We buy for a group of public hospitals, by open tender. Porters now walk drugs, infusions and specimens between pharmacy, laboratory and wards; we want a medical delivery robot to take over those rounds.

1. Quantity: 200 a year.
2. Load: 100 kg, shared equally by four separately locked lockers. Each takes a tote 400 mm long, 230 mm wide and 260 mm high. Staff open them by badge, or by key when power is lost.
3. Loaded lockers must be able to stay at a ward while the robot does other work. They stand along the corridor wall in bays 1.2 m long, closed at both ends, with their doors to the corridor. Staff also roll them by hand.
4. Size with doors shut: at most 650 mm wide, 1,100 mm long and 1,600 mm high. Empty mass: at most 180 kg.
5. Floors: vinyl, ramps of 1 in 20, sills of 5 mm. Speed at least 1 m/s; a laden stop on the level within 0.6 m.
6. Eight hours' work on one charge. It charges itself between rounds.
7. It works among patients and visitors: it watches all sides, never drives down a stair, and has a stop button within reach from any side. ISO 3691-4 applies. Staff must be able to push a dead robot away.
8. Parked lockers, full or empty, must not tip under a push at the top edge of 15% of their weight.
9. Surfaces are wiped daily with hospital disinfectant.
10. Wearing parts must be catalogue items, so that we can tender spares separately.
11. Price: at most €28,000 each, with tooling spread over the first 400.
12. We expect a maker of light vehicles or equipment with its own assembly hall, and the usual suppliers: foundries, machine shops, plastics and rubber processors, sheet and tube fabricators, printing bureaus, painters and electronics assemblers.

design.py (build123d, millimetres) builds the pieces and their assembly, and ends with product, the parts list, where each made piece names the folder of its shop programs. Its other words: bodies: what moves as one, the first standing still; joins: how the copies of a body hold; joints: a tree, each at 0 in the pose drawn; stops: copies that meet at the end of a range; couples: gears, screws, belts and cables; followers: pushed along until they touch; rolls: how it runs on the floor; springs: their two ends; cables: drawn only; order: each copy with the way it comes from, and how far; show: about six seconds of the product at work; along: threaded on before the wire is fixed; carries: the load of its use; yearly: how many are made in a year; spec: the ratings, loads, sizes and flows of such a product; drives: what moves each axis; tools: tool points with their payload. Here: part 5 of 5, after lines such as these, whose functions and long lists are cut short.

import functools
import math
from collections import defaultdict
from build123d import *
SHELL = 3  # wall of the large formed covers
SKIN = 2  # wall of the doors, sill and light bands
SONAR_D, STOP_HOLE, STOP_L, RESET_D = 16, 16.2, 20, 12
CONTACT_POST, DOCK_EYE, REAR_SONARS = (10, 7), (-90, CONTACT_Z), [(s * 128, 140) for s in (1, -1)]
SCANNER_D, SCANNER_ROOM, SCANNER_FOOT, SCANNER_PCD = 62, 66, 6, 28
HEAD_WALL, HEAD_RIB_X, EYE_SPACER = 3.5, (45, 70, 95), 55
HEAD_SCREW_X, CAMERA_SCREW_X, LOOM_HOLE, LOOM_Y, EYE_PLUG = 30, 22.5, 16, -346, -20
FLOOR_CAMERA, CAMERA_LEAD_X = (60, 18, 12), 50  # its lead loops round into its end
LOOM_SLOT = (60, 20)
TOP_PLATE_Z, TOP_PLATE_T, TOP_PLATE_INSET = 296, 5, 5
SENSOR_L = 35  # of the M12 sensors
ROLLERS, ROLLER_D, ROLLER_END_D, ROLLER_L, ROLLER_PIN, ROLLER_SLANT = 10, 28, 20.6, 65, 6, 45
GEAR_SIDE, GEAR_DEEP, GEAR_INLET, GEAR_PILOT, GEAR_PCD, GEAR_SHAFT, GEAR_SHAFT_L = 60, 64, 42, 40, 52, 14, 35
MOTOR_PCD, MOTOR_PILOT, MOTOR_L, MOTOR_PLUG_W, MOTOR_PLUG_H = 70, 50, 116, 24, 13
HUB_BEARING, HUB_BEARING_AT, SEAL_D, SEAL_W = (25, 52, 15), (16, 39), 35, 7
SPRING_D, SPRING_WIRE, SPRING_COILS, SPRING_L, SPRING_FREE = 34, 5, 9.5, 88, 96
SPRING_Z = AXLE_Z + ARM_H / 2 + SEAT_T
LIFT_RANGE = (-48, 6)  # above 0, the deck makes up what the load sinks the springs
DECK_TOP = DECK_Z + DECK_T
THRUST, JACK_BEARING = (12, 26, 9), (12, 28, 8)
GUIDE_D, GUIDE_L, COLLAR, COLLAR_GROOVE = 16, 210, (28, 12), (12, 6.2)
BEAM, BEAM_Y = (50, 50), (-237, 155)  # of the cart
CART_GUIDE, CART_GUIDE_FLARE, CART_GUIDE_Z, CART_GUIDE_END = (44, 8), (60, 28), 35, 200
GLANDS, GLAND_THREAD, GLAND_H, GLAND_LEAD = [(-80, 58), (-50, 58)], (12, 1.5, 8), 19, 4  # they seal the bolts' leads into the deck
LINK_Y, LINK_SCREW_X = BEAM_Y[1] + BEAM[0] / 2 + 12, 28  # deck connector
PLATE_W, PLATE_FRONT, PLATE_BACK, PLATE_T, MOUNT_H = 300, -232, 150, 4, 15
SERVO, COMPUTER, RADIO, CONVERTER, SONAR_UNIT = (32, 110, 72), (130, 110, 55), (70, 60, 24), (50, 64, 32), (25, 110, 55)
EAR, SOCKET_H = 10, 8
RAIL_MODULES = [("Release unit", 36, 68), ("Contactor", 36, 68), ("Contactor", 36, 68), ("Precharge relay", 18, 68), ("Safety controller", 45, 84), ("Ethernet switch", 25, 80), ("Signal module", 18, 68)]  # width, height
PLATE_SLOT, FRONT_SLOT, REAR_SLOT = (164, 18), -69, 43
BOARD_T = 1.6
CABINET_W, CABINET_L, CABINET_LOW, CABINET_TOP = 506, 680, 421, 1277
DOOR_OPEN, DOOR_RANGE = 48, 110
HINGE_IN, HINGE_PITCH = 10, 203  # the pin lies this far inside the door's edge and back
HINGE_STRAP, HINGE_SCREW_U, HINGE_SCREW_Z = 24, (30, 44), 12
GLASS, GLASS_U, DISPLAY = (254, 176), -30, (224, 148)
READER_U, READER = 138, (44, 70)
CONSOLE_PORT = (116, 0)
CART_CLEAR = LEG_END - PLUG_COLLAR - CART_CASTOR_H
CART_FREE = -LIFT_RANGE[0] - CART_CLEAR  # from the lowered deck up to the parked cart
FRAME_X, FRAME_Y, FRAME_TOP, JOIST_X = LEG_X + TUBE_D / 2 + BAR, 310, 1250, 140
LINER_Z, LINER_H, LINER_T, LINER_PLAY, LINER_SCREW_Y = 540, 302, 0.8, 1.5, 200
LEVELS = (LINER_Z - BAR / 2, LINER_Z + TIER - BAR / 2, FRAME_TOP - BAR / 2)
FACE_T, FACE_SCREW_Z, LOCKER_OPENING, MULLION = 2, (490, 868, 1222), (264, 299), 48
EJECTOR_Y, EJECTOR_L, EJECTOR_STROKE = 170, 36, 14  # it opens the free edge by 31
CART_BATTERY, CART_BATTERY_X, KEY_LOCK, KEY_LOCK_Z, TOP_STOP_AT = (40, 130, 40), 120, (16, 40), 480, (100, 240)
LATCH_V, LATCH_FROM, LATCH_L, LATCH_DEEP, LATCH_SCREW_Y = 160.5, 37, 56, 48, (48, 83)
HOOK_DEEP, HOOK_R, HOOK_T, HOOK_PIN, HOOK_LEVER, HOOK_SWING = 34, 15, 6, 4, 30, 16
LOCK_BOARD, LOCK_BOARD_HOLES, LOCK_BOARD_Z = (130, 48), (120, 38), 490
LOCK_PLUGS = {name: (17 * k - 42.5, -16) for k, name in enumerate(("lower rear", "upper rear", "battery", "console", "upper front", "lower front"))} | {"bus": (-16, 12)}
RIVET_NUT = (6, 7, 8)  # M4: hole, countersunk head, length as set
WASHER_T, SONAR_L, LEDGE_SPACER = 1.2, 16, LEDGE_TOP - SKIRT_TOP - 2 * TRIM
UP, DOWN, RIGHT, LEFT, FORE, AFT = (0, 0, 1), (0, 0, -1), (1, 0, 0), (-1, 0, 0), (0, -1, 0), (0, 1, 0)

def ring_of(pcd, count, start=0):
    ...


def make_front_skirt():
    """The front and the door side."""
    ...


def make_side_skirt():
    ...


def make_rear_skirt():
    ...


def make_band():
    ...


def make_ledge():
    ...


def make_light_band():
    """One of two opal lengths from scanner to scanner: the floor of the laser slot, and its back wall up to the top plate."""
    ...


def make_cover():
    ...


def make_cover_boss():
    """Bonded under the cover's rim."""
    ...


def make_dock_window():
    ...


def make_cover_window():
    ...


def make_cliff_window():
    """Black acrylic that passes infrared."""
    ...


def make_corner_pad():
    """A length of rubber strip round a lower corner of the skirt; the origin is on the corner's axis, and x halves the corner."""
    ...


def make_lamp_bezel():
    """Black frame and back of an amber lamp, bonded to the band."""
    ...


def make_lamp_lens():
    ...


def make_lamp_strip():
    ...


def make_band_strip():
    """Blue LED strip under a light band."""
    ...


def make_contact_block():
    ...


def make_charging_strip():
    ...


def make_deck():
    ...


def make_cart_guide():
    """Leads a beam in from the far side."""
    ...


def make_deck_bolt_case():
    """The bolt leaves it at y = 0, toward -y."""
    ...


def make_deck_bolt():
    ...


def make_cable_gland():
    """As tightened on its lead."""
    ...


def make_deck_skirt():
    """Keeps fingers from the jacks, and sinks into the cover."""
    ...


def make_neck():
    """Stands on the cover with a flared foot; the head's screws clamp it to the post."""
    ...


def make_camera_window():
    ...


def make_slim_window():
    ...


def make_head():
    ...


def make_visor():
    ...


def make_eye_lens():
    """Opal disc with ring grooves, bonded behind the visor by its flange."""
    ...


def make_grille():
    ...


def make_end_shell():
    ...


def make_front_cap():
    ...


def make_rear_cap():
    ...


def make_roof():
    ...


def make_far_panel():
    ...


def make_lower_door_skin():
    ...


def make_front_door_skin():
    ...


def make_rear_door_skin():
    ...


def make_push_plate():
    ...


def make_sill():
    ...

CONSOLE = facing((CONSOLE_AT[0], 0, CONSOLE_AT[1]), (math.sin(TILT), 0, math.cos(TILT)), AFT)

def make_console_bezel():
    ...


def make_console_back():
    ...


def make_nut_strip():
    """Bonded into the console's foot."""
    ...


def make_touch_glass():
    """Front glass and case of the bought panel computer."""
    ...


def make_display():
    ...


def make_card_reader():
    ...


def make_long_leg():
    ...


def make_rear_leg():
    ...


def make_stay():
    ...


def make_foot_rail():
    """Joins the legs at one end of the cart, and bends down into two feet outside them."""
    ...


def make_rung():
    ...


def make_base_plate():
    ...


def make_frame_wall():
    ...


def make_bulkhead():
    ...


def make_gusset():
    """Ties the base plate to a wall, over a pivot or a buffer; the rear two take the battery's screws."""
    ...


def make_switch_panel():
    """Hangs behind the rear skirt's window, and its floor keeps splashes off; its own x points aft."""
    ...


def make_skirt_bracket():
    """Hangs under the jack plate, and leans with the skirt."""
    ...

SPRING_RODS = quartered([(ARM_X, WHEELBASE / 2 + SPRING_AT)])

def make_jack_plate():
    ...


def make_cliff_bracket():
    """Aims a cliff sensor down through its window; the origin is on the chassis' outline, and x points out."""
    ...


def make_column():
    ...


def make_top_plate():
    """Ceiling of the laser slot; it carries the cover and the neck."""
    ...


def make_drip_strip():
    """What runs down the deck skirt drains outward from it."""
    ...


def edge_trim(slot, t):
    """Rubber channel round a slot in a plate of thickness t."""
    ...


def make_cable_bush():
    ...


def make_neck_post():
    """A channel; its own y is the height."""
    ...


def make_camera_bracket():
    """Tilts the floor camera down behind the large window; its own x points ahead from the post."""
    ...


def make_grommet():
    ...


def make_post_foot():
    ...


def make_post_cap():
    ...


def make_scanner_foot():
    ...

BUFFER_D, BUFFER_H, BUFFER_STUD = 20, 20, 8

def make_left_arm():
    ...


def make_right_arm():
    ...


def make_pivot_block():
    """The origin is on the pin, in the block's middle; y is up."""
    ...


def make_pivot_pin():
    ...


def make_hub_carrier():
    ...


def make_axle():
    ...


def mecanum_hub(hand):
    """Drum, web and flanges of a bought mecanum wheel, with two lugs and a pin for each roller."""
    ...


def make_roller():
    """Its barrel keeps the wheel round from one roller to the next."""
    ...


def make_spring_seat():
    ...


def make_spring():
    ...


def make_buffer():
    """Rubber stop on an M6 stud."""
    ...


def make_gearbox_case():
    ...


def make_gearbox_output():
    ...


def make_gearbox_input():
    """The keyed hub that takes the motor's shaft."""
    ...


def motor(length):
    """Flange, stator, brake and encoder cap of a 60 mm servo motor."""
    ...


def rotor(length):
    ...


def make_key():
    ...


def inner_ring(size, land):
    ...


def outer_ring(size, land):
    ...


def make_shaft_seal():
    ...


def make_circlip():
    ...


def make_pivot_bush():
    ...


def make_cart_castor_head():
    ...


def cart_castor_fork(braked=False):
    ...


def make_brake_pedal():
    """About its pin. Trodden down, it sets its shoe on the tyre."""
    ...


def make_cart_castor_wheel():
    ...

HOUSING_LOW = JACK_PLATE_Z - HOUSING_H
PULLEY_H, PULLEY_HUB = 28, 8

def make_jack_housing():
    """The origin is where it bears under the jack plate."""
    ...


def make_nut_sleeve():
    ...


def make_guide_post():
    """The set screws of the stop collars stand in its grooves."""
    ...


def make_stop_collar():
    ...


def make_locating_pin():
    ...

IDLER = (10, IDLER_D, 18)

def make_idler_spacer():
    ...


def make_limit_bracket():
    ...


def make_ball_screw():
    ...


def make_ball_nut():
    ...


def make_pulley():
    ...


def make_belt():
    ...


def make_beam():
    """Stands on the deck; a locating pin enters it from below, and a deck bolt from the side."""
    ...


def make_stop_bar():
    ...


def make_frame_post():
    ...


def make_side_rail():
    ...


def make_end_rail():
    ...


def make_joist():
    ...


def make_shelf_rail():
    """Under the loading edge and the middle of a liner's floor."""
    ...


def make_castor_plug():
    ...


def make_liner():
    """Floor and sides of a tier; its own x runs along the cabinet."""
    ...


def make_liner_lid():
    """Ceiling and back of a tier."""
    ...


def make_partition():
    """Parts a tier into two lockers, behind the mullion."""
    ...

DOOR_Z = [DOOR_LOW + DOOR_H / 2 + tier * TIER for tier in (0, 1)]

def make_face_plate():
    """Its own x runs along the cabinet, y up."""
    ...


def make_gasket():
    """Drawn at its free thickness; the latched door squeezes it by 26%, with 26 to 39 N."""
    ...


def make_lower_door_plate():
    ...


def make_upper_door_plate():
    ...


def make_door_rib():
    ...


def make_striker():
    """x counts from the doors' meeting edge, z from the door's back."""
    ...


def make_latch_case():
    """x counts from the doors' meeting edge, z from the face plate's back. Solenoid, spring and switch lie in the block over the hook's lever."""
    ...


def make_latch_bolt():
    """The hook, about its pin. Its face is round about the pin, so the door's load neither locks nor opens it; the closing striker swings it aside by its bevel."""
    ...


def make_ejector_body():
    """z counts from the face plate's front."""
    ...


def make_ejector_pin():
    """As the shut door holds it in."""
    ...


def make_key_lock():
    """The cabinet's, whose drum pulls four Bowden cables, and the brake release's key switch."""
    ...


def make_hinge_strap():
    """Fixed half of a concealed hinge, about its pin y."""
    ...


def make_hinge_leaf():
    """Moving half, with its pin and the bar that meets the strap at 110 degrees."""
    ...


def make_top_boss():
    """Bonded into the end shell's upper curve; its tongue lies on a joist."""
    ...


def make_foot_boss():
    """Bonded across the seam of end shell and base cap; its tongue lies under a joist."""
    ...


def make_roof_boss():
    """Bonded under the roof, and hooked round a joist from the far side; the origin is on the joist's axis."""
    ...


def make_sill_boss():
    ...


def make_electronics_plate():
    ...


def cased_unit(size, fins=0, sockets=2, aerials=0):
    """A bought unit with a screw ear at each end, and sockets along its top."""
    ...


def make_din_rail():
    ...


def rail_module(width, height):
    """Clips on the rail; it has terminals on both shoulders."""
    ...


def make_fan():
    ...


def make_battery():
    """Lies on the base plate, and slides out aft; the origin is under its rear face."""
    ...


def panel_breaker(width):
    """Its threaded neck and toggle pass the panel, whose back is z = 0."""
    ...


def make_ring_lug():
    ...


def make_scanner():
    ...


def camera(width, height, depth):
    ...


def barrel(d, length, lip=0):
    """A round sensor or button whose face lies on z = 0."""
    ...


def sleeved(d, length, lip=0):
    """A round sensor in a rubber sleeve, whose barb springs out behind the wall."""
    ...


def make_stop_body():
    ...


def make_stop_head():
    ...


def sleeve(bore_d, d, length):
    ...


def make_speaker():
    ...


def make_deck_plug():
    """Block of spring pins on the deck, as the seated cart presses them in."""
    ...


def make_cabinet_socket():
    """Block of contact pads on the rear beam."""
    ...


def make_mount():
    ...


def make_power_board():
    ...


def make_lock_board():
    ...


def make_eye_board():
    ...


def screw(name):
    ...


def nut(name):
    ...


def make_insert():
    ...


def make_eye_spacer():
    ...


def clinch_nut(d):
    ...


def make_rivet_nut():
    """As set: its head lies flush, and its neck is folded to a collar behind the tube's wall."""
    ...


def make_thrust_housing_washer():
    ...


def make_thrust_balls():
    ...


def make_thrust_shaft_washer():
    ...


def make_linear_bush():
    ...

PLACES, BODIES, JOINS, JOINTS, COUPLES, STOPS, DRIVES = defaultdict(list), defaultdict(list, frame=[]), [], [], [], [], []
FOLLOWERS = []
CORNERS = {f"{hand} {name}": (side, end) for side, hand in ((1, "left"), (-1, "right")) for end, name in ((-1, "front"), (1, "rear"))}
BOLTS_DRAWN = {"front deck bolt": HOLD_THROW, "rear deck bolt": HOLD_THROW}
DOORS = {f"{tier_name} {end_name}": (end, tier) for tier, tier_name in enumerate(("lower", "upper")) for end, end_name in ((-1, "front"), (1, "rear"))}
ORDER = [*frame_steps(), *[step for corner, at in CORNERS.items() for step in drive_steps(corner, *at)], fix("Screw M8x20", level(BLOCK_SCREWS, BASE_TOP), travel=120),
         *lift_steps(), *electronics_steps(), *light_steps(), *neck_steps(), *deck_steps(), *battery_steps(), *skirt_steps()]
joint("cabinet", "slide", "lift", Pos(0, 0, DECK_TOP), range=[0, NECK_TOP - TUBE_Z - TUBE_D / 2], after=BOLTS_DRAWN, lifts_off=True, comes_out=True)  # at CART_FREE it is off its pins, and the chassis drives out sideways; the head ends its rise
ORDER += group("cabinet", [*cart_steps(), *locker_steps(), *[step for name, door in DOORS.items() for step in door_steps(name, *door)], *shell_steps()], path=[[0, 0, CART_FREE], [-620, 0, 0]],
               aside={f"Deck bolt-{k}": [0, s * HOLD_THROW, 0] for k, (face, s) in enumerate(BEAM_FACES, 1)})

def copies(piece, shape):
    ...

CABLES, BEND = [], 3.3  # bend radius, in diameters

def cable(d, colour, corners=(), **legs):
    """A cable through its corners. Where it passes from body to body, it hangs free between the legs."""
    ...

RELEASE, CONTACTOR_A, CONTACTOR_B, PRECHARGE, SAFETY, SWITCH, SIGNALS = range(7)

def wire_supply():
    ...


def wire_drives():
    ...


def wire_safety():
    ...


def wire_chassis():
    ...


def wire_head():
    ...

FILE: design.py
def wire_cabinet():
    def lock_plug(name, x):
        u, v = LOCK_PLUGS[name]
        return [(FRAME_X + FACE_T - 8 - BOARD_T, -u, LOCK_BOARD_Z + v), (x, -u, LOCK_BOARD_Z + v)]

    gap, under_roof = FRAME_Y + 12, LEVELS[2] - 21
    link = lambda x: [(x, LINK_Y + 56, DECK_TOP + BEAM[1] / 2), (x, LINK_Y + 11, DECK_TOP + BEAM[1] / 2)]
    inlet, outlet = sorted((tuple((PLACES["Cart battery"][0] * Pos(0, s * (CART_BATTERY[1] / 2 - 8), CART_BATTERY[2] + SOCKET_H)).position) for s in (1, -1)), reverse=True)
    cable(5, "grey", cabinet=[inlet, link(inlet[0])[0], *link(-8)])
    cable(5, "grey", cabinet=[*lock_plug("battery", outlet[0]), (outlet[0], LINK_Y + 56, LOCK_BOARD_Z), link(outlet[0])[0], outlet])
    cable(4, "violet", cabinet=[*lock_plug("bus", 0), (0, LINK_Y + 56, LOCK_BOARD_Z + LOCK_PLUGS["bus"][1]), *link(0)])  # RS-485, a twisted pair with its ground
    x, y = TOP_STOP_AT
    cable(4, "yellow", cabinet=[(x, y, CABINET_TOP - STOP_L), (x, y, under_roof), (x, gap, under_roof), (x, gap, LOCK_BOARD_Z), (8, LINK_Y + 56, LOCK_BOARD_Z), *link(8)])
    for name, (end, tier) in DOORS.items():
        x, z = 176 - 5 * tier, min(DOOR_Z[tier] + LATCH_V, under_roof)
        y, latch = end * (LATCH_FROM + LATCH_L / 2), DOOR_Z[tier] + LATCH_V - 7 * tier
        cable(3, "black", cabinet=[*lock_plug(name, x), (x, end * gap, LOCK_BOARD_Z), (x, end * gap, z), (x, y, z), (FRAME_X - LATCH_DEEP, y, latch)])
        pull, low = (2 * end, CABINET_L / 2 - KEY_LOCK[1]), KEY_LOCK_Z + 4 * tier - 2  # Bowden cable from the key lock to the hand release
        cable(3, "grey", cabinet=[(*pull, low), (pull[0], pull[1] - 40, low), (x - 14, pull[1] - 40, low), (x - 14, end * gap, low), (x - 14, end * gap, z), (x - 14, y - end * 14, z), (FRAME_X - LATCH_DEEP, y - end * 14, latch)])
    x = CONSOLE_PORT[0]
    cable(5, "grey", cabinet=[*lock_plug("console", x), (x, -gap, LOCK_BOARD_Z), (x, -gap, under_roof), (x, 0, under_roof), (x, 0, CABINET_TOP + 20), tuple((CONSOLE * Pos(0, -17, -23.5)).position)])
    cable(3, "black", cabinet=[tuple((CONSOLE * Pos(u, 0, -SHELL - 4)).position) for u in (GLASS_U + GLASS[0] / 2 - 8, READER_U - READER[0] / 2)])


for harness in (wire_supply, wire_drives, wire_safety, wire_chassis, wire_head, wire_cabinet):
    harness()

if __name__ == "__main__":
    assembly = Compound(children=[
        *copies("Base plate", make_base_plate()),  # Base plate
        *copies("Switch panel", make_switch_panel()),  # Switch panel
        *copies("Bulkhead", make_bulkhead()),  # Bulkhead
        *copies("Frame wall", make_frame_wall()),  # Frame wall
        *copies("Gusset", make_gusset()),  # Gusset
        *copies("Skirt bracket", make_skirt_bracket()),  # Skirt bracket
        *copies("Jack plate", make_jack_plate()),  # Jack plate
        *copies("Column", make_column()),  # Column
        *copies("Top plate", make_top_plate()),  # Top plate
        *copies("Left arm", make_left_arm()),  # Left arm
        *copies("Right arm", make_right_arm()),  # Right arm
        *copies("Pivot block", make_pivot_block()),  # Pivot block
        *copies("Pivot pin", make_pivot_pin()),  # Pivot pin
        *copies("Hub carrier", make_hub_carrier()),  # Hub carrier
        *copies("Axle", make_axle()),  # Axle
        *copies("Spring seat", make_spring_seat()),  # Spring seat
        *copies("Spring", make_spring()),  # Spring
        *copies("Jack housing", make_jack_housing()),  # Jack housing
        *copies("Nut sleeve", make_nut_sleeve()),  # Nut sleeve
        *copies("Guide post", make_guide_post()),  # Guide post
        *copies("Idler spacer", make_idler_spacer()),  # Idler spacer
        *copies("Limit bracket", make_limit_bracket()),  # Limit bracket
        *copies("Cliff bracket", make_cliff_bracket()),  # Cliff bracket
        *copies("Deck", make_deck()),  # Deck
        *copies("Deck skirt", make_deck_skirt()),  # Deck skirt
        *copies("Locating pin", make_locating_pin()),  # Locating pin
        *copies("Cart guide", make_cart_guide()),  # Cart guide
        *copies("Electronics plate", make_electronics_plate()),  # Electronics plate
        *copies("Power board", make_power_board()),  # Power board
        *copies("Scanner foot", make_scanner_foot()),  # Scanner foot
        *copies("Front skirt", make_front_skirt()),  # Front skirt
        *copies("Side skirt", make_side_skirt()),  # Side skirt
        *copies("Rear skirt", make_rear_skirt()),  # Rear skirt
        *copies("Band", make_band()),  # Band
        *copies("Ledge", make_ledge()),  # Ledge
        *copies("Light band", make_light_band()),  # Light band
        *copies("Cover", make_cover()),  # Cover
        *copies("Cover boss", make_cover_boss()),  # Cover boss
        *copies("Cover window", make_cover_window()),  # Cover window
        *copies("Dock window", make_dock_window()),  # Dock window
        *copies("Cliff window", make_cliff_window()),  # Cliff window
        *copies("Corner pad", make_corner_pad()),  # Corner pad
        *copies("Lamp bezel", make_lamp_bezel()),  # Lamp bezel
        *copies("Lamp lens", make_lamp_lens()),  # Lamp lens
        *copies("Contact block", make_contact_block()),  # Contact block
        *copies("Charging strip", make_charging_strip()),  # Charging strip
        *copies("Post foot", make_post_foot()),  # Post foot
        *copies("Neck post", make_neck_post()),  # Neck post
        *copies("Post cap", make_post_cap()),  # Post cap
        *copies("Camera bracket", make_camera_bracket()),  # Camera bracket
        *copies("Neck", make_neck()),  # Neck
        *copies("Camera window", make_camera_window()),  # Camera window
        *copies("Slim window", make_slim_window()),  # Slim window
        *copies("Head", make_head()),  # Head
        *copies("Visor", make_visor()),  # Visor
        *copies("Eye lens", make_eye_lens()),  # Eye lens
        *copies("Eye board", make_eye_board()),  # Eye board
        *copies("Grille", make_grille()),  # Grille
        *copies("Long leg", make_long_leg()),  # Long leg
        *copies("Rear leg", make_rear_leg()),  # Rear leg
        *copies("Stay", make_stay()),  # Stay
        *copies("Foot rail", make_foot_rail()),  # Foot rail
        *copies("Rung", make_rung()),  # Rung
        *copies("Castor plug", make_castor_plug()),  # Castor plug
        *copies("Beam", make_beam()),  # Beam
        *copies("Stop bar", make_stop_bar()),  # Stop bar
        *copies("Side rail", make_side_rail()),  # Side rail
        *copies("Frame post", make_frame_post()),  # Frame post
        *copies("End rail", make_end_rail()),  # End rail
        *copies("Joist", make_joist()),  # Joist
        *copies("Shelf rail", make_shelf_rail()),  # Shelf rail
        *copies("Liner", make_liner()),  # Liner
        *copies("Liner lid", make_liner_lid()),  # Liner lid
        *copies("Partition", make_partition()),  # Partition
        *copies("Face plate", make_face_plate()),  # Face plate
        *copies("Gasket", make_gasket()),  # Gasket
        *copies("Lock board", make_lock_board()),  # Lock board
        *copies("Sill", make_sill()),  # Sill
        *copies("Sill boss", make_sill_boss()),  # Sill boss
        *copies("Lower door skin", make_lower_door_skin()),  # Lower door skin
        *copies("Front door skin", make_front_door_skin()),  # Front door skin
        *copies("Rear door skin", make_rear_door_skin()),  # Rear door skin
        *copies("Lower door plate", make_lower_door_plate()),  # Lower door plate
        *copies("Upper door plate", make_upper_door_plate()),  # Upper door plate
        *copies("Door rib", make_door_rib()),  # Door rib
        *copies("Striker", make_striker()),  # Striker
        *copies("Push plate", make_push_plate()),  # Push plate
        *copies("End shell", make_end_shell()),  # End shell
        *copies("Front cap", make_front_cap()),  # Front cap
        *copies("Rear cap", make_rear_cap()),  # Rear cap
        *copies("Top boss", make_top_boss()),  # Top boss
        *copies("Foot boss", make_foot_boss()),  # Foot boss
        *copies("Roof", make_roof()),  # Roof
        *copies("Roof boss", make_roof_boss()),  # Roof boss
        *copies("Far panel", make_far_panel()),  # Far panel
        *copies("Console back", make_console_back()),  # Console back
        *copies("Nut strip", make_nut_strip()),  # Nut strip
        *copies("Console bezel", make_console_bezel()),  # Console bezel
        *copies("Left-hand wheel", mecanum_hub(1)),  # Left-hand wheel
        *copies("Right-hand wheel", mecanum_hub(-1)),  # Right-hand wheel
        *copies("Roller", make_roller()),  # Roller
        *copies("Cart castor head", make_cart_castor_head()),  # Cart castor head
        *copies("Cart castor fork", cart_castor_fork()),  # Cart castor fork
        *copies("Cart castor wheel", make_cart_castor_wheel()),  # Cart castor wheel
        *copies("Braked castor head", make_cart_castor_head()),  # Braked castor head
        *copies("Braked castor fork", cart_castor_fork(True)),  # Braked castor fork
        *copies("Braked castor wheel", make_cart_castor_wheel()),  # Braked castor wheel
        *copies("Brake pedal", make_brake_pedal()),  # Brake pedal
        *copies("Gearbox case", make_gearbox_case()),  # Gearbox case
        *copies("Gearbox output", make_gearbox_output()),  # Gearbox output
        *copies("Gearbox input", make_gearbox_input()),  # Gearbox input
        *copies("Drive motor stator", motor(MOTOR_L)),  # Drive motor stator
        *copies("Drive motor rotor", rotor(MOTOR_L)),  # Drive motor rotor
        *copies("Lift motor stator", motor(MOTOR_L)),  # Lift motor stator
        *copies("Lift motor rotor", rotor(MOTOR_L)),  # Lift motor rotor
        *copies("Key", make_key()),  # Key
        *copies("Hub bearing inner ring", inner_ring(HUB_BEARING, 33.6)),  # Hub bearing inner ring
        *copies("Hub bearing outer ring", outer_ring(HUB_BEARING, 33.6)),  # Hub bearing outer ring
        *copies("Jack bearing inner ring", inner_ring(JACK_BEARING, 17.1)),  # Jack bearing inner ring
        *copies("Jack bearing outer ring", outer_ring(JACK_BEARING, 17.1)),  # Jack bearing outer ring
        *copies("Standoff M3x8", sleeve(3, 4.2, 8)),  # Standoff M3x8
        *copies("Standoff M3x12", sleeve(3, 4.2, 12)),  # Standoff M3x12
        *copies("Clinch nut M4", clinch_nut(4)),  # Clinch nut M4
        *copies("Clinch nut M5", clinch_nut(5)),  # Clinch nut M5
        *copies("Insert M3x4", make_insert()),  # Insert M3x4
        *copies("Shaft seal", make_shaft_seal()),  # Shaft seal
        *copies("Circlip", make_circlip()),  # Circlip
        *copies("Pivot bush", make_pivot_bush()),  # Pivot bush
        *copies("Buffer", make_buffer()),  # Buffer
        *copies("Thrust bearing seat", make_thrust_housing_washer()),  # Thrust bearing seat
        *copies("Thrust bearing balls", make_thrust_balls()),  # Thrust bearing balls
        *copies("Thrust bearing washer", make_thrust_shaft_washer()),  # Thrust bearing washer
        *copies("Stop collar", make_stop_collar()),  # Stop collar
        *copies("Ball screw", make_ball_screw()),  # Ball screw
        *copies("Ball nut", make_ball_nut()),  # Ball nut
        *copies("Pulley", make_pulley()),  # Pulley
        *copies("Belt", make_belt()),  # Belt
        *copies("Idler sleeve", inner_ring(IDLER, 15)),  # Idler sleeve
        *copies("Idler roller", outer_ring(IDLER, 15)),  # Idler roller
        *copies("Ball bush", make_linear_bush()),  # Ball bush
        *copies("Proximity switch", barrel(12, SENSOR_L)),  # Proximity switch
        *copies("Battery", make_battery()),  # Battery
        *copies("Wheel drive", cased_unit(SERVO, sockets=3)),  # Wheel drive
        *copies("Servo drive", cased_unit(SERVO, sockets=3)),  # Servo drive
        *copies("Computer", cased_unit(COMPUTER, fins=12)),  # Computer
        *copies("Wireless unit", cased_unit(RADIO, aerials=2)),  # Wireless unit
        *copies("Sonar unit", cased_unit(SONAR_UNIT)),  # Sonar unit
        *copies("Converter 24 V", cased_unit(CONVERTER, fins=6)),  # Converter 24 V
        *copies("Converter 12 V", cased_unit(CONVERTER, fins=6)),  # Converter 12 V
        *copies("Rail", make_din_rail()),  # Rail
        *copies("Breaker", panel_breaker(36)),  # Breaker
        *copies("Contactor", rail_module(*RAIL_MODULES[CONTACTOR_A][1:])),  # Contactor
        *copies("Release unit", rail_module(*RAIL_MODULES[RELEASE][1:])),  # Release unit
        *copies("Precharge relay", rail_module(*RAIL_MODULES[PRECHARGE][1:])),  # Precharge relay
        *copies("Safety controller", rail_module(*RAIL_MODULES[SAFETY][1:])),  # Safety controller
        *copies("Ethernet switch", rail_module(*RAIL_MODULES[SWITCH][1:])),  # Ethernet switch
        *copies("Signal module", rail_module(*RAIL_MODULES[SIGNALS][1:])),  # Signal module
        *copies("Small breaker", panel_breaker(18)),  # Small breaker
        *copies("Charge breaker", panel_breaker(18)),  # Charge breaker
        *copies("Fan", make_fan()),  # Fan
        *copies("Rubber mount", make_mount()),  # Rubber mount
        *copies("Scanner", make_scanner()),  # Scanner
        *copies("Depth camera", camera(86, 20, 25)),  # Depth camera
        *copies("Floor camera", camera(*FLOOR_CAMERA)),  # Floor camera
        *copies("Sonar", sleeved(SONAR_D, SONAR_L, 0.6)),  # Sonar
        *copies("Safety sonar", sleeved(SONAR_D, SONAR_L, 0.6)),  # Safety sonar
        *copies("Dock receiver", sleeved(RESET_D, 16)),  # Dock receiver
        *copies("Cliff sensor", barrel(12, SENSOR_L)),  # Cliff sensor
        *copies("Toe sensor", sleeved(RESET_D, 16)),  # Toe sensor
        *copies("Reset button", barrel(RESET_D, 18, 2.5)),  # Reset button
        *copies("Release button", barrel(RESET_D, 18, 2.5)),  # Release button
        *copies("Release key", make_key_lock()),  # Release key
        *copies("Grommet", make_grommet()),  # Grommet
        *copies("Cable bush", make_cable_bush()),  # Cable bush
        *copies("Cable gland", make_cable_gland()),  # Cable gland
        *copies("Slot trim", edge_trim(PLATE_SLOT, PLATE_T)),  # Slot trim
        *copies("Loom trim", edge_trim(LOOM_SLOT, TOP_PLATE_T)),  # Loom trim
        *copies("Drip strip", make_drip_strip()),  # Drip strip
        *copies("Rivet nut", make_rivet_nut()),  # Rivet nut
        *copies("Stop button body", make_stop_body()),  # Stop button body
        *copies("Stop button head", make_stop_head()),  # Stop button head
        *copies("Stop button nut", sleeve(16, 20, 4)),  # Stop button nut
        *copies("Band strip", make_band_strip()),  # Band strip
        *copies("Lamp strip", make_lamp_strip()),  # Lamp strip
        *copies("Speaker", make_speaker()),  # Speaker

        *copies("Ledge spacer", sleeve(4, 8, LEDGE_SPACER)),  # Ledge spacer
        *copies("Panel spacer", sleeve(4.3, 10, CABINET_W / 2 - SHELL - FRAME_X)),  # Panel spacer
        *copies("Spring washer M5", sleeve(5.3, 11, WASHER_T)),  # Spring washer M5
        *copies("Wide washer M5", sleeve(5.3, 15, WASHER_T)),  # Wide washer M5
        *copies("Ring lug", make_ring_lug()),  # Ring lug
        *copies("Contact sleeve", sleeve(5.3, *CONTACT_POST)),  # Contact sleeve
        *copies("Guide spacer", sleeve(5.3, 16, CART_GUIDE_Z)),  # Guide spacer
        *copies("Eye spacer", make_eye_spacer()),  # Eye spacer
        *copies("Deck plug", make_deck_plug()),  # Deck plug
        *copies("Cabinet socket", make_cabinet_socket()),  # Cabinet socket
        *copies("Deck bolt case", make_deck_bolt_case()),  # Deck bolt case
        *copies("Deck bolt", make_deck_bolt()),  # Deck bolt
        *copies("Cart battery", cased_unit(CART_BATTERY)),  # Cart battery
        *copies("Latch case", make_latch_case()),  # Latch case
        *copies("Latch bolt", make_latch_bolt()),  # Latch bolt
        *copies("Ejector body", make_ejector_body()),  # Ejector body
        *copies("Ejector pin", make_ejector_pin()),  # Ejector pin
        *copies("Key lock", make_key_lock()),  # Key lock
        *copies("Key lock nut", sleeve(16, 20, 4)),  # Key lock nut
        *copies("Hinge strap", make_hinge_strap()),  # Hinge strap
        *copies("Hinge leaf", make_hinge_leaf()),  # Hinge leaf
        *copies("Touch panel", make_touch_glass()),  # Touch panel
        *copies("Display", make_display()),  # Display
        *copies("Card reader", make_card_reader()),  # Card reader
        *copies("Button screw M3x8", screw("ISO7380 M3x8")),  # Button screw M3x8
        *copies("Button screw M4x12", screw("ISO7380 M4x12")),  # Button screw M4x12
        *copies("Button screw M4x30", screw("ISO7380 M4x30")),  # Button screw M4x30
        *copies("Button screw M4x6", screw("ISO7380 M4x6")),  # Button screw M4x6
        *copies("Button screw M4x8", screw("ISO7380 M4x8")),  # Button screw M4x8
        *copies("Button screw M5x12", screw("ISO7380 M5x12")),  # Button screw M5x12
        *copies("Button screw M5x20", screw("ISO7380 M5x20")),  # Button screw M5x20
        *copies("Countersunk screw M5x20", screw("ISO10642 M5x20")),  # Countersunk screw M5x20
        *copies("Lock nut M12", nut("ISO4035 M12x1")),  # Lock nut M12
        *copies("Nut M10", nut("ISO4032 M10")),  # Nut M10
        *copies("Nut M5", nut("ISO4032 M5")),  # Nut M5
        *copies("Nut M8", nut("ISO4032 M8")),  # Nut M8
        *copies("Screw M10x45", screw("ISO4762 M10x45")),  # Screw M10x45
        *copies("Screw M3x6", screw("ISO4762 M3x6")),  # Screw M3x6
        *copies("Screw M4x10", screw("ISO4762 M4x10")),  # Screw M4x10
        *copies("Screw M4x12", screw("ISO4762 M4x12")),  # Screw M4x12
        *copies("Screw M4x16", screw("ISO4762 M4x16")),  # Screw M4x16
        *copies("Screw M4x20", screw("ISO4762 M4x20")),  # Screw M4x20
        *copies("Screw M4x8", screw("ISO4762 M4x8")),  # Screw M4x8
        *copies("Screw M5x10", screw("ISO4762 M5x10")),  # Screw M5x10
        *copies("Screw M5x12", screw("ISO4762 M5x12")),  # Screw M5x12
        *copies("Screw M5x16", screw("ISO4762 M5x16")),  # Screw M5x16
        *copies("Screw M5x50", screw("ISO4762 M5x50")),  # Screw M5x50
        *copies("Screw M6x12", screw("ISO4762 M6x12")),  # Screw M6x12
        *copies("Screw M6x16", screw("ISO4762 M6x16")),  # Screw M6x16
        *copies("Screw M6x20", screw("ISO4762 M6x20")),  # Screw M6x20
        *copies("Screw M8x20", screw("ISO4762 M8x20")),  # Screw M8x20
        *copies("Set screw M5x6", screw("ISO4026 M5x6")),  # Set screw M5x6
        *copies("Set screw M6x6", screw("ISO4026 M6x6")),  # Set screw M6x6
        *copies("Set screw M6x8", screw("ISO4026 M6x8")),  # Set screw M6x8
        *copies("Stud M8x25", screw("ROD M8x25")),  # Stud M8x25
        *copies("Stud M8x40", screw("ROD M8x40")),  # Stud M8x40
        *copies("Tapping screw 3.5x13", screw("TAPPING 3.5x13")),  # Tapping screw 3.5x13
    ])


def made(name, material, finish):
    return {"folder": name.lower().replace(" ", "_"), "material": material, "finish": finish}


def bought(name, material, finish, grams, **words):
    return {"bought": name, "material": material, "finish": finish, "grams": grams, **words}


def thread(d, start, way, length, pitch=None, male=False):
    coarse = {3: 0.5, 4: 0.7, 5: 0.8, 6: 1, 10: 1.5}
    return {"male": male, "d": d, "pitch": pitch or coarse[d], "from": list(start), "to": [a + b * length for a, b in zip(start, way)]}


MECANUM = "mecanum wheel set 160 x 64, two of each hand, ten polyurethane rollers on needle bearings, 100 kg a wheel"
CART_CASTOR = "heavy swivel castor, polyurethane wheel 50 x 25, 78 high, stem M10 x 15, 100 kg"
BRAKED_CASTOR = CART_CASTOR + ", with a foot brake that locks wheel and swivel"
GEARBOX = "right-angle planetary gearbox, size 60, 20:1, 40 N m, 64 N m peak"
DRIVE_MOTOR = "brushless servo motor 48 V 200 W, 3000 rpm, 0.64 N m, with 0.8 N m spring brake and 2500-line safety encoder"
LIFT_MOTOR = "brushless servo motor 48 V 200 W, 3000 rpm, 0.64 N m, with spring brake and encoder"
BALL_SCREW = "ball screw and nut 16 x 5, 166 long, ends machined, 13.5 kN"
THRUST_BEARING = "thrust ball bearing 51101, 12 x 26 x 9"
BELT_IDLER = "belt idler 26 x 18 on ball bearings, bore 10"
STOP_BUTTON = "emergency stop button 16 mm, 28 mm head, twist release, 2 NC"
LATCH = "solenoid swing hook latch 12 V 0.6 A, spring locked, opens under 50 N of preload, with closure switch and hand release"
DECK_BOLT = "solenoid bolt 24 V 0.5 A, 10 x 18 throw, spring locked, with position switch and hand release"
EJECTOR = "spring plunger M12 x 1, 16 mm stroke, 4 to 8 N"
HINGE = "concealed stainless hinge with polymer bushes and 110 degree stop"
PANEL_PC = "10.4 inch touch panel computer 12 V 12 W"
CAMERA_THREADS = [thread(3, (s * CAMERA_SCREW_X, 0, 0), UP, 6) for s in (1, -1)]
NECK_THREAD = [thread(12, (0, 0, 0), UP, 10, 1, male=True)]
PAYLOAD = 100

product = {
    "name": "Hospital delivery robot",
    "yearly": 200,
    "pieces": {
        "Base plate": made("Base plate", "mild steel S235", "black paint"),
        "Switch panel": made("Switch panel", "mild steel S235", "black paint"),
        "Bulkhead": made("Bulkhead", "mild steel S235", "black paint"),
        "Frame wall": made("Frame wall", "mild steel S235", "black paint"),
        "Gusset": made("Gusset", "mild steel S235", "black paint"),
        "Skirt bracket": made("Skirt bracket", "mild steel S235", "black paint"),
        "Jack plate": made("Jack plate", "mild steel S235", "black paint"),
        "Column": made("Column", "aluminium 6061-T6", "black anodised aluminium"),
        "Top plate": made("Top plate", "mild steel S235", "black paint"),
        "Left arm": made("Left arm", "aluminium 6061-T6", "aluminium"),
        "Right arm": made("Right arm", "aluminium 6061-T6", "aluminium"),
        "Pivot block": made("Pivot block", "aluminium 6061-T6", "aluminium"),
        "Pivot pin": made("Pivot pin", "stainless steel 304", "stainless steel"),
        "Hub carrier": made("Hub carrier", "aluminium 6061-T6", "aluminium"),
        "Axle": made("Axle", "steel C45", "blackened steel"),
        "Spring seat": made("Spring seat", "aluminium 6061-T6", "aluminium"),
        "Spring": made("Spring", "spring steel", "blackened steel"),
        "Jack housing": made("Jack housing", "aluminium 6061-T6", "aluminium"),
        "Nut sleeve": made("Nut sleeve", "aluminium 6061-T6", "black anodised aluminium"),
        "Guide post": made("Guide post", "hardened shaft steel", "ground steel"),
        "Idler spacer": made("Idler spacer", "aluminium 6061-T6", "aluminium"),
        "Limit bracket": made("Limit bracket", "mild steel S235", "zinc steel"),
        "Cliff bracket": made("Cliff bracket", "mild steel S235", "zinc steel"),
        "Deck": made("Deck", "aluminium 5052-H32", "#3c4043 paint"),
        "Deck skirt": made("Deck skirt", "ABS", "black plastic"),
        "Locating pin": made("Locating pin", "stainless steel 304", "stainless steel"),
        "Cart guide": made("Cart guide", "acetal (POM)", "black plastic"),
        "Electronics plate": made("Electronics plate", "aluminium 5052-H32", "aluminium"),
        "Power board": made("Power board", "FR4", "green plastic"),
        "Scanner foot": made("Scanner foot", "aluminium 5052-H32", "aluminium"),
        "Front skirt": made("Front skirt", "ABS", "#f2f3f5 plastic"),
        "Side skirt": made("Side skirt", "ABS", "#f2f3f5 plastic"),
        "Rear skirt": made("Rear skirt", "ABS", "#f2f3f5 plastic"),
        "Band": made("Band", "ABS", "black plastic"),
        "Ledge": made("Ledge", "ABS", "#b9bcc2 paint"),
        "Light band": made("Light band", "acrylic", "#22b8f8 plastic"),
        "Cover": made("Cover", "ABS", "#f2f3f5 plastic"),
        "Cover boss": made("Cover boss", "ABS", "#f2f3f5 plastic"),
        "Cover window": made("Cover window", "acrylic", "#33353a plastic"),
        "Dock window": made("Dock window", "acrylic", "#70777f plastic"),
        "Cliff window": made("Cliff window", "acrylic", "black plastic"),
        "Corner pad": bought("self-adhesive EPDM strip 50 x 4, 145 long", "rubber", "black rubber", 35),
        "Lamp bezel": made("Lamp bezel", "PA12", "black plastic"),
        "Lamp lens": made("Lamp lens", "resin", "#ffc533 plastic"),
        "Contact block": made("Contact block", "PA12", "black plastic"),
        "Charging strip": made("Charging strip", "brass C260", "brass"),
        "Post foot": made("Post foot", "mild steel S235", "black paint"),
        "Neck post": made("Neck post", "mild steel S235", "black paint"),
        "Post cap": made("Post cap", "mild steel S235", "black paint"),
        "Camera bracket": made("Camera bracket", "mild steel S235", "zinc steel"),
        "Neck": made("Neck", "ABS", "#f2f3f5 plastic"),
        "Camera window": made("Camera window", "acrylic", "black plastic"),
        "Slim window": made("Slim window", "acrylic", "black plastic"),
        "Head": made("Head", "ABS", "#f2f3f5 plastic"),
        "Visor": made("Visor", "acrylic", "#0c0d0f plastic"),
        "Eye lens": made("Eye lens", "acrylic", "#25e0f5 plastic"),
        "Eye board": made("Eye board", "FR4", "black plastic"),
        "Grille": made("Grille", "acrylic", "#8d9096 plastic"),
        "Long leg": made("Long leg", "mild steel S235", "#f2f3f5 paint"),
        "Rear leg": made("Rear leg", "mild steel S235", "#f2f3f5 paint"),
        "Stay": made("Stay", "mild steel S235", "#f2f3f5 paint"),
        "Foot rail": made("Foot rail", "mild steel S235", "#f2f3f5 paint"),
        "Rung": made("Rung", "mild steel S235", "#f2f3f5 paint"),
        "Castor plug": made("Castor plug", "mild steel S235", "#f2f3f5 paint"),
        "Beam": made("Beam", "mild steel S235", "black paint"),
        "Stop bar": made("Stop bar", "mild steel S235", "black paint"),
        "Side rail": made("Side rail", "mild steel S235", "#f2f3f5 paint"),
        "Frame post": made("Frame post", "mild steel S235", "#f2f3f5 paint"),
        "End rail": made("End rail", "mild steel S235", "#f2f3f5 paint"),
        "Joist": made("Joist", "mild steel S235", "#f2f3f5 paint"),
        "Shelf rail": made("Shelf rail", "mild steel S235", "#f2f3f5 paint"),
        "Liner": made("Liner", "stainless steel 304", "stainless steel"),
        "Liner lid": made("Liner lid", "stainless steel 304", "stainless steel"),
        "Partition": made("Partition", "stainless steel 304", "stainless steel"),
        "Face plate": made("Face plate", "stainless steel 304", "stainless steel"),
        "Gasket": made("Gasket", "foam", "#c9cbcd plastic"),
        "Lock board": made("Lock board", "FR4", "green plastic"),
        "Sill": made("Sill", "ABS", "#7d8688 plastic"),
        "Sill boss": made("Sill boss", "ABS", "#f2f3f5 plastic"),
        "Lower door skin": made("Lower door skin", "ABS", "#f2f3f5 plastic"),
        "Front door skin": made("Front door skin", "ABS", "#f2f3f5 plastic"),
        "Rear door skin": made("Rear door skin", "ABS", "#f2f3f5 plastic"),
        "Lower door plate": made("Lower door plate", "aluminium 5052-H32", "#f2f3f5 paint"),
        "Upper door plate": made("Upper door plate", "aluminium 5052-H32", "#f2f3f5 paint"),
        "Door rib": made("Door rib", "ABS", "#f2f3f5 plastic"),
        "Striker": made("Striker", "stainless steel 304", "stainless steel"),
        "Push plate": made("Push plate", "ABS", "#f2f3f5 plastic"),
        "End shell": made("End shell", "ABS", "#f2f3f5 plastic"),
        "Front cap": made("Front cap", "ABS", "#f2f3f5 plastic"),
        "Rear cap": made("Rear cap", "ABS", "#f2f3f5 plastic"),
        "Top boss": made("Top boss", "ABS", "#f2f3f5 plastic"),
        "Foot boss": made("Foot boss", "ABS", "#f2f3f5 plastic"),
        "Roof": made("Roof", "ABS", "#f2f3f5 plastic"),
        "Roof boss": made("Roof boss", "ABS", "#f2f3f5 plastic"),
        "Far panel": made("Far panel", "ABS", "#f2f3f5 plastic"),
        "Console back": made("Console back", "ABS", "#f2f3f5 plastic"),
        "Nut strip": made("Nut strip", "mild steel S235", "zinc steel"),
        "Console bezel": made("Console bezel", "ABS", "#8b9096 plastic"),
        "Left-hand wheel": bought(MECANUM, "aluminium", "aluminium", 850),
        "Right-hand wheel": bought(MECANUM, "aluminium", "aluminium", 850),
        "Roller": bought(MECANUM, "TPU", "#3a3a3c plastic", 50),
        "Cart castor head": bought(CART_CASTOR, "zinc steel", "chrome", 55, threads=[thread(10, (0, 0, 0), UP, 15, male=True)]),
        "Cart castor fork": bought(CART_CASTOR, "zinc steel", "chrome", 80),
        "Cart castor wheel": bought(CART_CASTOR, "TPU", "#55595c plastic", 44),
        "Braked castor head": bought(BRAKED_CASTOR, "zinc steel", "chrome", 55, threads=[thread(10, (0, 0, 0), UP, 15, male=True)]),
        "Braked castor fork": bought(BRAKED_CASTOR, "zinc steel", "chrome", 85),
        "Braked castor wheel": bought(BRAKED_CASTOR, "TPU", "#55595c plastic", 44),
        "Brake pedal": bought(BRAKED_CASTOR, "zinc steel", "chrome", 25),
        "Gearbox case": bought(GEARBOX, "aluminium", "aluminium", 1050, threads=[thread(5, (*p, 0), DOWN, 12) for p in ring_of(GEAR_PCD, 4, 45)] + [thread(5, (GEAR_INLET, y, z - GEAR_DEEP), LEFT, 11) for y, z in ring_of(MOTOR_PCD, 4, 45)]),
        "Gearbox output": bought(GEARBOX, "steel", "ground steel", 450),
        "Gearbox input": bought(GEARBOX, "steel", "ground steel", 55),
        "Drive motor stator": bought(DRIVE_MOTOR, "aluminium", "#2c2e31 paint", 1450),
        "Drive motor rotor": bought(DRIVE_MOTOR, "steel", "ground steel", 450),
        "Lift motor stator": bought(LIFT_MOTOR, "aluminium", "#2c2e31 paint", 1100),
        "Lift motor rotor": bought(LIFT_MOTOR, "steel", "ground steel", 320),
        "Key": bought("parallel key DIN 6885 A 5 x 5 x 16", "steel", "ground steel", 3),
        "Hub bearing inner ring": {"bought": "BEARING 6205"},
        "Hub bearing outer ring": {"bought": "BEARING 6205"},
        "Jack bearing inner ring": {"bought": "BEARING 6001"},
        "Jack bearing outer ring": {"bought": "BEARING 6001"},
        "Standoff M3x8": {"bought": "STANDOFF M3x8"},
        "Standoff M3x12": {"bought": "STANDOFF M3x12"},
        "Clinch nut M4": {"bought": "CLINCH M4"},
        "Clinch nut M5": {"bought": "CLINCH M5"},
        "Insert M3x4": {"bought": "INSERT M3x4"},
        "Shaft seal": bought("rotary shaft seal 35 x 52 x 7, type A, nbr", "rubber", "black rubber", 18),
        "Circlip": bought("shaft circlip DIN 471 25 x 1.2, groove 23.9 x 1.3", "spring steel", "blackened steel", 2, flexible=True),
        "Pivot bush": bought("flanged plain bush 16 x 18 x 17, flange 24, plastic", "acetal", "dark grey plastic", 2),
        "Buffer": bought("polyurethane stop buffer 20 x 20, 250 N/mm, stud M6 x 8", "rubber", "black rubber", 14, threads=[thread(6, (0, 0, 0), DOWN, BUFFER_STUD, male=True)]),
        "Thrust bearing seat": bought(THRUST_BEARING, "steel", "ground steel", 8.1),
        "Thrust bearing balls": bought(THRUST_BEARING, "steel", "ground steel", 5.5),
        "Thrust bearing washer": bought(THRUST_BEARING, "steel", "ground steel", 8.4),
        "Stop collar": bought("set collar DIN 705 A 16 x 28 x 12", "zinc steel", "zinc steel", 38, threads=[thread(6, (0, COLLAR[0] / 2, COLLAR[1] / 2), FORE, 6)]),
        "Ball screw": bought(BALL_SCREW, "steel", "ground steel", 240, threads=[thread(12, (0, 0, HOUSING_LOW - 8), UP, 9, 1, male=True)]),
        "Ball nut": bought(BALL_SCREW, "steel", "ground steel", 190),
        "Pulley": bought("timing pulley HTD 5M, 24 teeth, 15 mm belt, bore 14, keyway", "aluminium", "aluminium", 60, threads=[thread(5, (0, 13.5, PULLEY_HUB / 2), FORE, 6.5)]),
        "Belt": bought("timing belt HTD 5M, 15 wide, endless, 1760 long, 352 teeth", "rubber", "black rubber", 88, flexible=True),
        "Idler sleeve": bought(BELT_IDLER, "steel", "ground steel", 14),
        "Idler roller": bought(BELT_IDLER, "steel", "ground steel", 30),
        "Ball bush": bought("linear ball bush 16 x 28 x 37, flanged, 774 N", "steel", "ground steel", 120),
        "Proximity switch": bought("fail-safe inductive switch M12 x 1, 24 V, two tested outputs, 4 mm range", "brass", "chrome", 22, threads=[thread(12, (0, 0, 0), DOWN, 34, 1, male=True)]),
        "Battery": bought("lithium iron phosphate battery 48 V 30 Ah, steel case, with protection, thermistor and charge switch", "steel", "#27456e paint", 15000),
        "Wheel drive": bought("two-axis servo drive 48 V, 2 x 6 A, 18 A peak, 24 V logic, CAN, with brake and encoder outputs and safe torque off", "aluminium", "#2c2e31 paint", 380),
        "Servo drive": bought("servo drive 48 V, 12 A, 36 A peak, 24 V logic, CAN, with brake output and safe torque off", "aluminium", "#2c2e31 paint", 380),
        "Computer": bought("fanless computer 12 V 30 W with inertial sensor, CAN, RS-485, Ethernet, USB and audio", "aluminium", "aluminium", 1100),
        "Wireless unit": bought("wireless client 12 V 4 W with two aerials", "PA6", "black plastic", 180),
        "Sonar unit": bought("safety evaluation unit for two ultrasonic transducers, PL d, 24 V 3 W, with tested outputs", "aluminium", "yellow paint", 250),
        "Converter 24 V": bought("DC converter 48 V to 24 V, 5 A", "aluminium", "aluminium", 190),
        "Converter 12 V": bought("DC converter 48 V to 12 V, 10 A", "aluminium", "aluminium", 190),
        "Rail": bought("DIN rail 35 x 7.5, 228 long", "zinc steel", "zinc steel", 75),
        "Breaker": bought("DC circuit breaker and isolator 40 A, 2 poles, sealed toggle, neck M12 x 1", "PA6", "#b3202a plastic", 150, threads=NECK_THREAD),
        "Contactor": bought("DC contactor 48 V 63 A, coil 24 V, rail clip", "PA6", "#c8cacc plastic", 260),
        "Release unit": bought("buffer supply 24 V 3 A with its own cells, protection and thermistor, rail clip", "PA6", "#c8cacc plastic", 260),
        "Precharge relay": bought("precharge relay 48 V with 22 ohm resistor, coil 24 V, rail clip", "PA6", "#c8cacc plastic", 80),
        "Safety controller": bought("safety controller 24 V, two channels, with speed monitor for four encoders and Ethernet, rail clip", "PA6", "yellow plastic", 320),
        "Ethernet switch": bought("Ethernet switch 5 ports 24 V 3 W, rail clip", "PA6", "black plastic", 180),
        "Signal module": bought("CAN input and output module 24 V, 8 channels, rail clip", "PA6", "#c8cacc plastic", 70),
        "Small breaker": bought("DC circuit breaker 10 A, pole and return, sealed toggle, neck M12 x 1", "PA6", "black plastic", 75, threads=NECK_THREAD),
        "Charge breaker": bought("DC circuit breaker 20 A, sealed toggle, neck M12 x 1", "PA6", "black plastic", 75, threads=NECK_THREAD),
        "Fan": bought("fan 60 x 15, 12 V 1.5 W", "PA6", "black plastic", 35),
        "Rubber mount": bought("rubber mount 15 x 15 M4, stud and tapped hole", "rubber", "black rubber", 8, threads=[thread(4, (0, 0, 0), DOWN, 6, male=True), thread(4, (0, 0, MOUNT_H), DOWN, 5)]),
        "Scanner": bought("safety laser scanner 270 degrees, 24 V 4 W", "PC", "#101114 plastic", 280, threads=[thread(4, (*p, 0), UP, 9) for p in ring_of(SCANNER_PCD, 3, 90)]),
        "Depth camera": bought("depth camera 86 x 20 x 25, USB 5 V 3 W", "aluminium", "#2c2e31 paint", 60, threads=CAMERA_THREADS),
        "Floor camera": bought("depth camera 60 x 18 x 12, field 87 x 58 degrees, USB 5 V 2 W", "aluminium", "#2c2e31 paint", 25, threads=CAMERA_THREADS),
        "Sonar": bought("ultrasonic sensor 16 mm in a rubber sleeve, 5 to 24 V", "rubber", "black plastic", 9),
        "Safety sonar": bought("safety ultrasonic transducer 16 mm in a rubber sleeve, field 34 x 10 degrees, 2.5 m range", "rubber", "black plastic", 12),
        "Dock receiver": bought("infrared dock receiver 12 mm in a rubber sleeve, 5 V", "rubber", "black plastic", 4),
        "Cliff sensor": bought("infrared time-of-flight sensor M12 x 1, 24 V, 1 m range, 10 ms, on while it sees a surface, with test input", "brass", "chrome", 22, threads=[thread(12, (0, 0, 0), DOWN, 34, 1, male=True)]),
        "Toe sensor": bought("time-of-flight sensor 12 mm in a rubber sleeve, 8 x 8 zones, USB 5 V", "rubber", "black plastic", 4),
        "Reset button": bought("push button M12 x 1, two contacts, 24 V", "PA6", "dark grey plastic", 5, threads=[thread(12, (0, 0, 0), DOWN, 17, 1, male=True)]),
        "Release button": bought("momentary hold-to-run push button M12 x 1, 2 NO, 24 V", "PA6", "yellow plastic", 5, threads=[thread(12, (0, 0, 0), DOWN, 17, 1, male=True)]),
        "Release key": bought("sealed key switch M16 x 1, 24 V 3 A, 1 NO and 2 NC, key trapped when on", "brass", "chrome", 45, threads=[thread(16, (0, 0, 0), DOWN, 12, 1, male=True)]),
        "Grommet": bought("open grommet for a 14 mm hole in 2 mm sheet", "rubber", "black plastic", 1),
        "Cable bush": bought("rubber cable bush for a 16 mm hole, bore 13", "rubber", "black rubber", 1),
        "Cable gland": bought("cable gland M12 x 1.5, IP68, for 3 to 6.5 mm, with sealing ring", "PA6", "black plastic", 4, threads=[thread(GLAND_THREAD[0], (0, 0, 0), DOWN, GLAND_THREAD[2], GLAND_THREAD[1], male=True)]),
        "Slot trim": bought("rubber edge trim for 4 mm plate, 345 long", "rubber", "black rubber", 6),
        "Loom trim": bought("rubber edge trim for 5 mm plate, 143 long", "rubber", "black rubber", 3),
        "Drip strip": bought("self-adhesive EPDM strip 6 x 6, 1800 long", "rubber", "black rubber", 70),
        "Rivet nut": bought("knurled rivet nut M4, flush countersunk head 7, for a 6 mm hole", "zinc steel", "zinc steel", 1.1, set=True, threads=[thread(4, (0, 0, -3.5), DOWN, RIVET_NUT[2] - 3.5)]),
        "Stop button body": bought(STOP_BUTTON, "PA6", "black plastic", 14, threads=[thread(16, (0, 0, 0), DOWN, 10, 1, male=True)]),
        "Stop button head": bought(STOP_BUTTON, "PA6", "#b3202a plastic", 6),
        "Stop button nut": bought("panel ring nut M16 x 1", "PA6", "#c8cacc plastic", 2, threads=[thread(16, (0, 0, 0), UP, 4, 1)]),
        "Band strip": bought("side-bending LED strip, blue, 12 V 5 W, self-adhesive", "silicone", "#22b8f8 plastic", 30),
        "Lamp strip": bought("LED strip, amber, 12 V 1 W, self-adhesive", "silicone", "#ffc533 plastic", 3),
        "Speaker": bought("loudspeaker 36 mm, 8 ohm, 2 W", "zinc steel", "black plastic", 14),
        "Ledge spacer": bought("round spacer 8 x 45, tapped M4 at both ends", "aluminium", "aluminium", 4, threads=[thread(4, (0, 0, 0), UP, 10), thread(4, (0, 0, LEDGE_SPACER), DOWN, 10)]),
        "Panel spacer": bought("spacer sleeve 4.3 x 10 x 15", "aluminium", "aluminium", 3),
        "Spring washer M5": bought("conical spring washer DIN 6796 5.3 x 11 x 1.2, pressed flat", "spring steel", "blackened steel", 0.7),
        "Wide washer M5": bought("washer DIN 9021 5.3 x 15 x 1.2", "zinc steel", "zinc steel", 1.4),
        "Ring lug": bought("crimp ring terminal M5, 4 mm2", "copper", "zinc steel", 2),
        "Contact sleeve": bought("spacer sleeve 5.3 x 10 x 7", "brass", "brass", 3),
        "Guide spacer": bought("spacer sleeve 5.3 x 16 x 35", "aluminium", "black anodised aluminium", 17),
        "Eye spacer": bought("hexagon spacer M3 x 55, stud and tapped hole", "brass", "brass", 12, threads=[thread(3, (0, 0, 0), DOWN, 6, male=True), thread(3, (0, 0, EYE_SPACER), DOWN, 7)]),
        "Deck plug": bought("sealed spring-pin connector 8 poles, 24 V 5 A, 5 mm stroke, with flange gasket", "PA6", "black plastic", 18),
        "Cabinet socket": bought("contact pad block 8 poles, 24 V 5 A", "PA6", "black plastic", 30),
        "Deck bolt case": bought(DECK_BOLT, "zinc steel", "black paint", 190),
        "Deck bolt": bought(DECK_BOLT, "stainless steel 304", "stainless steel", 32),
        "Cart battery": bought("buffer battery 12 V 3 Ah, lithium iron phosphate, with charger, protection and thermistor", "PA6", "black plastic", 420),
        "Latch case": bought(LATCH, "zinc steel", "zinc steel", 130, threads=[thread(3, (y, 0, 0), DOWN, 7) for y in LATCH_SCREW_Y]),
        "Latch bolt": bought(LATCH, "zinc steel", "zinc steel", 11),
        "Ejector body": bought(EJECTOR, "stainless steel 304", "stainless steel", 20, threads=[thread(12, (0, 0, 0), DOWN, EJECTOR_L, 1, male=True)]),
        "Ejector pin": bought(EJECTOR, "acetal", "dark grey plastic", 2),
        "Key lock": bought("key lock M16 x 1 with a drum for four Bowden cables", "brass", "chrome", 60, threads=[thread(16, (0, 0, 0), DOWN, 12, 1, male=True)]),
        "Key lock nut": bought("panel ring nut M16 x 1, steel", "zinc steel", "zinc steel", 4, threads=[thread(16, (0, 0, 0), UP, 4, 1)]),
        "Hinge strap": bought(HINGE, "stainless steel 304", "stainless steel", 35),
        "Hinge leaf": bought(HINGE, "stainless steel 304", "stainless steel", 75, threads=[thread(4, (u, 0, SKIN - HINGE_IN), UP, 4) for u in HINGE_SCREW_U]),
        "Touch panel": bought(PANEL_PC, "glass", "#101114 plastic", 900),
        "Display": bought(PANEL_PC, "glass", "#f4f8ff plastic", 80),
        "Card reader": bought("badge reader 13.56 MHz, 12 V 1 W", "PA6", "black plastic", 25),
        "Button screw M3x8": {"bought": "ISO7380 M3x8"},
        "Button screw M4x12": {"bought": "ISO7380 M4x12"},
        "Button screw M4x30": {"bought": "ISO7380 M4x30"},
        "Button screw M4x6": {"bought": "ISO7380 M4x6"},
        "Button screw M4x8": {"bought": "ISO7380 M4x8"},
        "Button screw M5x12": {"bought": "ISO7380 M5x12"},
        "Button screw M5x20": {"bought": "ISO7380 M5x20"},
        "Countersunk screw M5x20": {"bought": "ISO10642 M5x20"},
        "Lock nut M12": {"bought": "ISO4035 M12x1"},
        "Nut M10": {"bought": "ISO4032 M10"},
        "Nut M5": {"bought": "ISO4032 M5"},
        "Nut M8": {"bought": "ISO4032 M8"},
        "Screw M10x45": {"bought": "ISO4762 M10x45"},
        "Screw M3x6": {"bought": "ISO4762 M3x6"},
        "Screw M4x10": {"bought": "ISO4762 M4x10"},
        "Screw M4x12": {"bought": "ISO4762 M4x12"},
        "Screw M4x16": {"bought": "ISO4762 M4x16"},
        "Screw M4x20": {"bought": "ISO4762 M4x20"},
        "Screw M4x8": {"bought": "ISO4762 M4x8"},
        "Screw M5x10": {"bought": "ISO4762 M5x10"},
        "Screw M5x12": {"bought": "ISO4762 M5x12"},
        "Screw M5x16": {"bought": "ISO4762 M5x16"},
        "Screw M5x50": {"bought": "ISO4762 M5x50"},
        "Screw M6x12": {"bought": "ISO4762 M6x12"},
        "Screw M6x16": {"bought": "ISO4762 M6x16"},
        "Screw M6x20": {"bought": "ISO4762 M6x20"},
        "Screw M8x20": {"bought": "ISO4762 M8x20"},
        "Set screw M5x6": {"bought": "ISO4026 M5x6"},
        "Set screw M6x6": {"bought": "ISO4026 M6x6"},
        "Set screw M6x8": {"bought": "ISO4026 M6x8"},
        "Stud M8x25": {"bought": "ROD M8x25"},
        "Stud M8x40": {"bought": "ROD M8x40"},
        "Tapping screw 3.5x13": {"bought": "TAPPING 3.5x13"},
    },
    "bodies": dict(BODIES),
    "joins": JOINS,
    "joints": JOINTS,
    "stops": STOPS,
    "couples": COUPLES,
    "drives": DRIVES,
    "springs": [{"copy": f"Spring-{k}", "from": ["frame", [*at, SPRING_Z + SPRING_L]], "to": [arm, [*at, SPRING_Z]]} for k, (at, arm) in enumerate(zip(SPRING_RODS, [f"{corner} arm" for corner in CORNERS]), 1)],
    "followers": FOLLOWERS,
    "rolls": {"along": FORE, "wheels": [[f"{corner} wheel", *[BODIES[f"{corner} roller {k + 1}"][0] for k in range(ROLLERS)]] for corner in CORNERS]},
    "tools": [{"on": "Liner-1", "at": [0, 0, LINER_Z], "payload_kg": PAYLOAD}],
    "carries": [{"on": [f"Liner-{k}"], "newtons": PAYLOAD / 2 * 9.81} for k in (1, 2)],
    # Rails: 48 V from the battery through the 40 A breaker and isolator in the rear window (6 mm2); behind two contactors it feeds the three drives, 36 A peak each.
    #   The precharge relay bridges the second contactor until the drives' capacitors are full.
    #   A 10 A breaker feeds both converters (1.5 mm2). Held for two seconds, the reset button's second contact switches the battery on or off.
    #   24 V, 5 A, from its converter: safety controller with its sensors, contactor coils, the drives' logic and encoders, Ethernet switch, scanners, sonar unit, signal module, release unit.
    #   12 V, 10 A, from its converter to the power board: computer with cameras, toe sensor and speaker 3.3 A (fuse 5 A); deck plug 3.4 A (5 A); wireless unit, fan, sensors and lights 2 A (3 A).
    # Each motor: an orange cable from its drive to winding and brake (1.5 mm2), a green one to the encoder. Each drive: CAN from the computer, torque-off from the safety controller.
    # Safety controller (yellow cables), in: five stop buttons, reset, release key and button, both scanners, the sonar unit, eight cliff sensors, two seat switches, the lift's two limit switches
    #   and, by green cables, the four wheels' speeds. Out: contactors, precharge, torque-off, the lift drive's two end stops, and the brake release.
    #   It picks the scanners' fields by speed and direction, down to a docking field under 0.1 m/s. A stop brakes on the motors, then cuts the drives, and the brakes fall.
    #   It allows 1.26 m/s ahead (a laden stop takes 0.4 m; the cliff sensors lead by 0.6), 0.5 m/s sideways and 0.3 m/s astern, where the two safety sonars cover the shadow of the cart's leg.
    #   The stop buttons on the head, on both sides and at the rear are always live. The roof's has four poles of the deck plug, which close before the seat switches do; nothing bridges them.
    #   The wheels run only with both seat switches made and the roof's circuit closed (cart aboard), or with both clear and the deck on its lower switch (no cart).
    #   In between, only the lift runs, and only while the scanners' fields are clear; if the seat switches disagree, it can only sink. A seat switch made with the roof's circuit open is a stop.
    # Brake release: the key's NC contacts make the safety controller open the contactors and take the torque off; its NO contact switches on the release unit, whose cells feed the controller (blue cables).
    #   The controller's outputs then feed the encoders and lift the four wheel brakes, only while the button under the head is held. Letting go, a stop button or 0.5 m/s sets them again.
    # Signal module, on CAN: both deck bolts with their switches. The robot carries a cart only with the bolts home, and lowers the deck only with them drawn.
    # Power board: switches eyes, corner lamps, light bands and fan; reads four sonars and the dock receiver; RS-485 to computer and cabinet.
    # Computer: both cameras and the toe sensor by USB, the speaker, the battery by CAN; scanners, safety controller and wireless unit by Ethernet.
    # The charging strips go through a 20 A breaker to the battery's charge switch (4 mm2).
    # Cabinet: from the socket, 12 V goes through the buffer battery to the lock board, and RS-485 (violet) straight to its bus plug;
    #   from there four latches with their closure switches, and the touch panel, which feeds the badge reader.
    "cables": CABLES,
    "order": ORDER,
    "show": [{"move": {"upper front latch": HOOK_SWING}, "seconds": 0.2}, {"move": {"upper front door": -DOOR_OPEN}, "seconds": 0.6}, {"move": {"upper front latch": 0}, "seconds": 0.2},
             {"move": {"roll": 700}, "seconds": 1.4}, {"move": BOLTS_DRAWN, "seconds": 0.2}, {"move": {"lift": -CART_CLEAR}, "seconds": 0.5},
             {"move": {"lift": LIFT_RANGE[0], "cabinet": CART_FREE}, "seconds": 0.5}, {"move": {"lift": -CART_CLEAR, "cabinet": 0}, "seconds": 0.5},
             {"move": dict.fromkeys(BOLTS_DRAWN, 0), "seconds": 0.2}, {"move": {"lift": 0}, "seconds": 0.5},
             {"move": {f"{name} latch": HOOK_SWING for name in DOORS}, "seconds": 0.2},
             {"move": {f"{name} door": 100 - DOOR_OPEN * (name == "upper front") for name in DOORS}, "seconds": 1.4}],
    "spec": {"grams": 140000, "size": [None, None, 1450], "volts": 48, "watts": 170, "run_hours": 8},
}
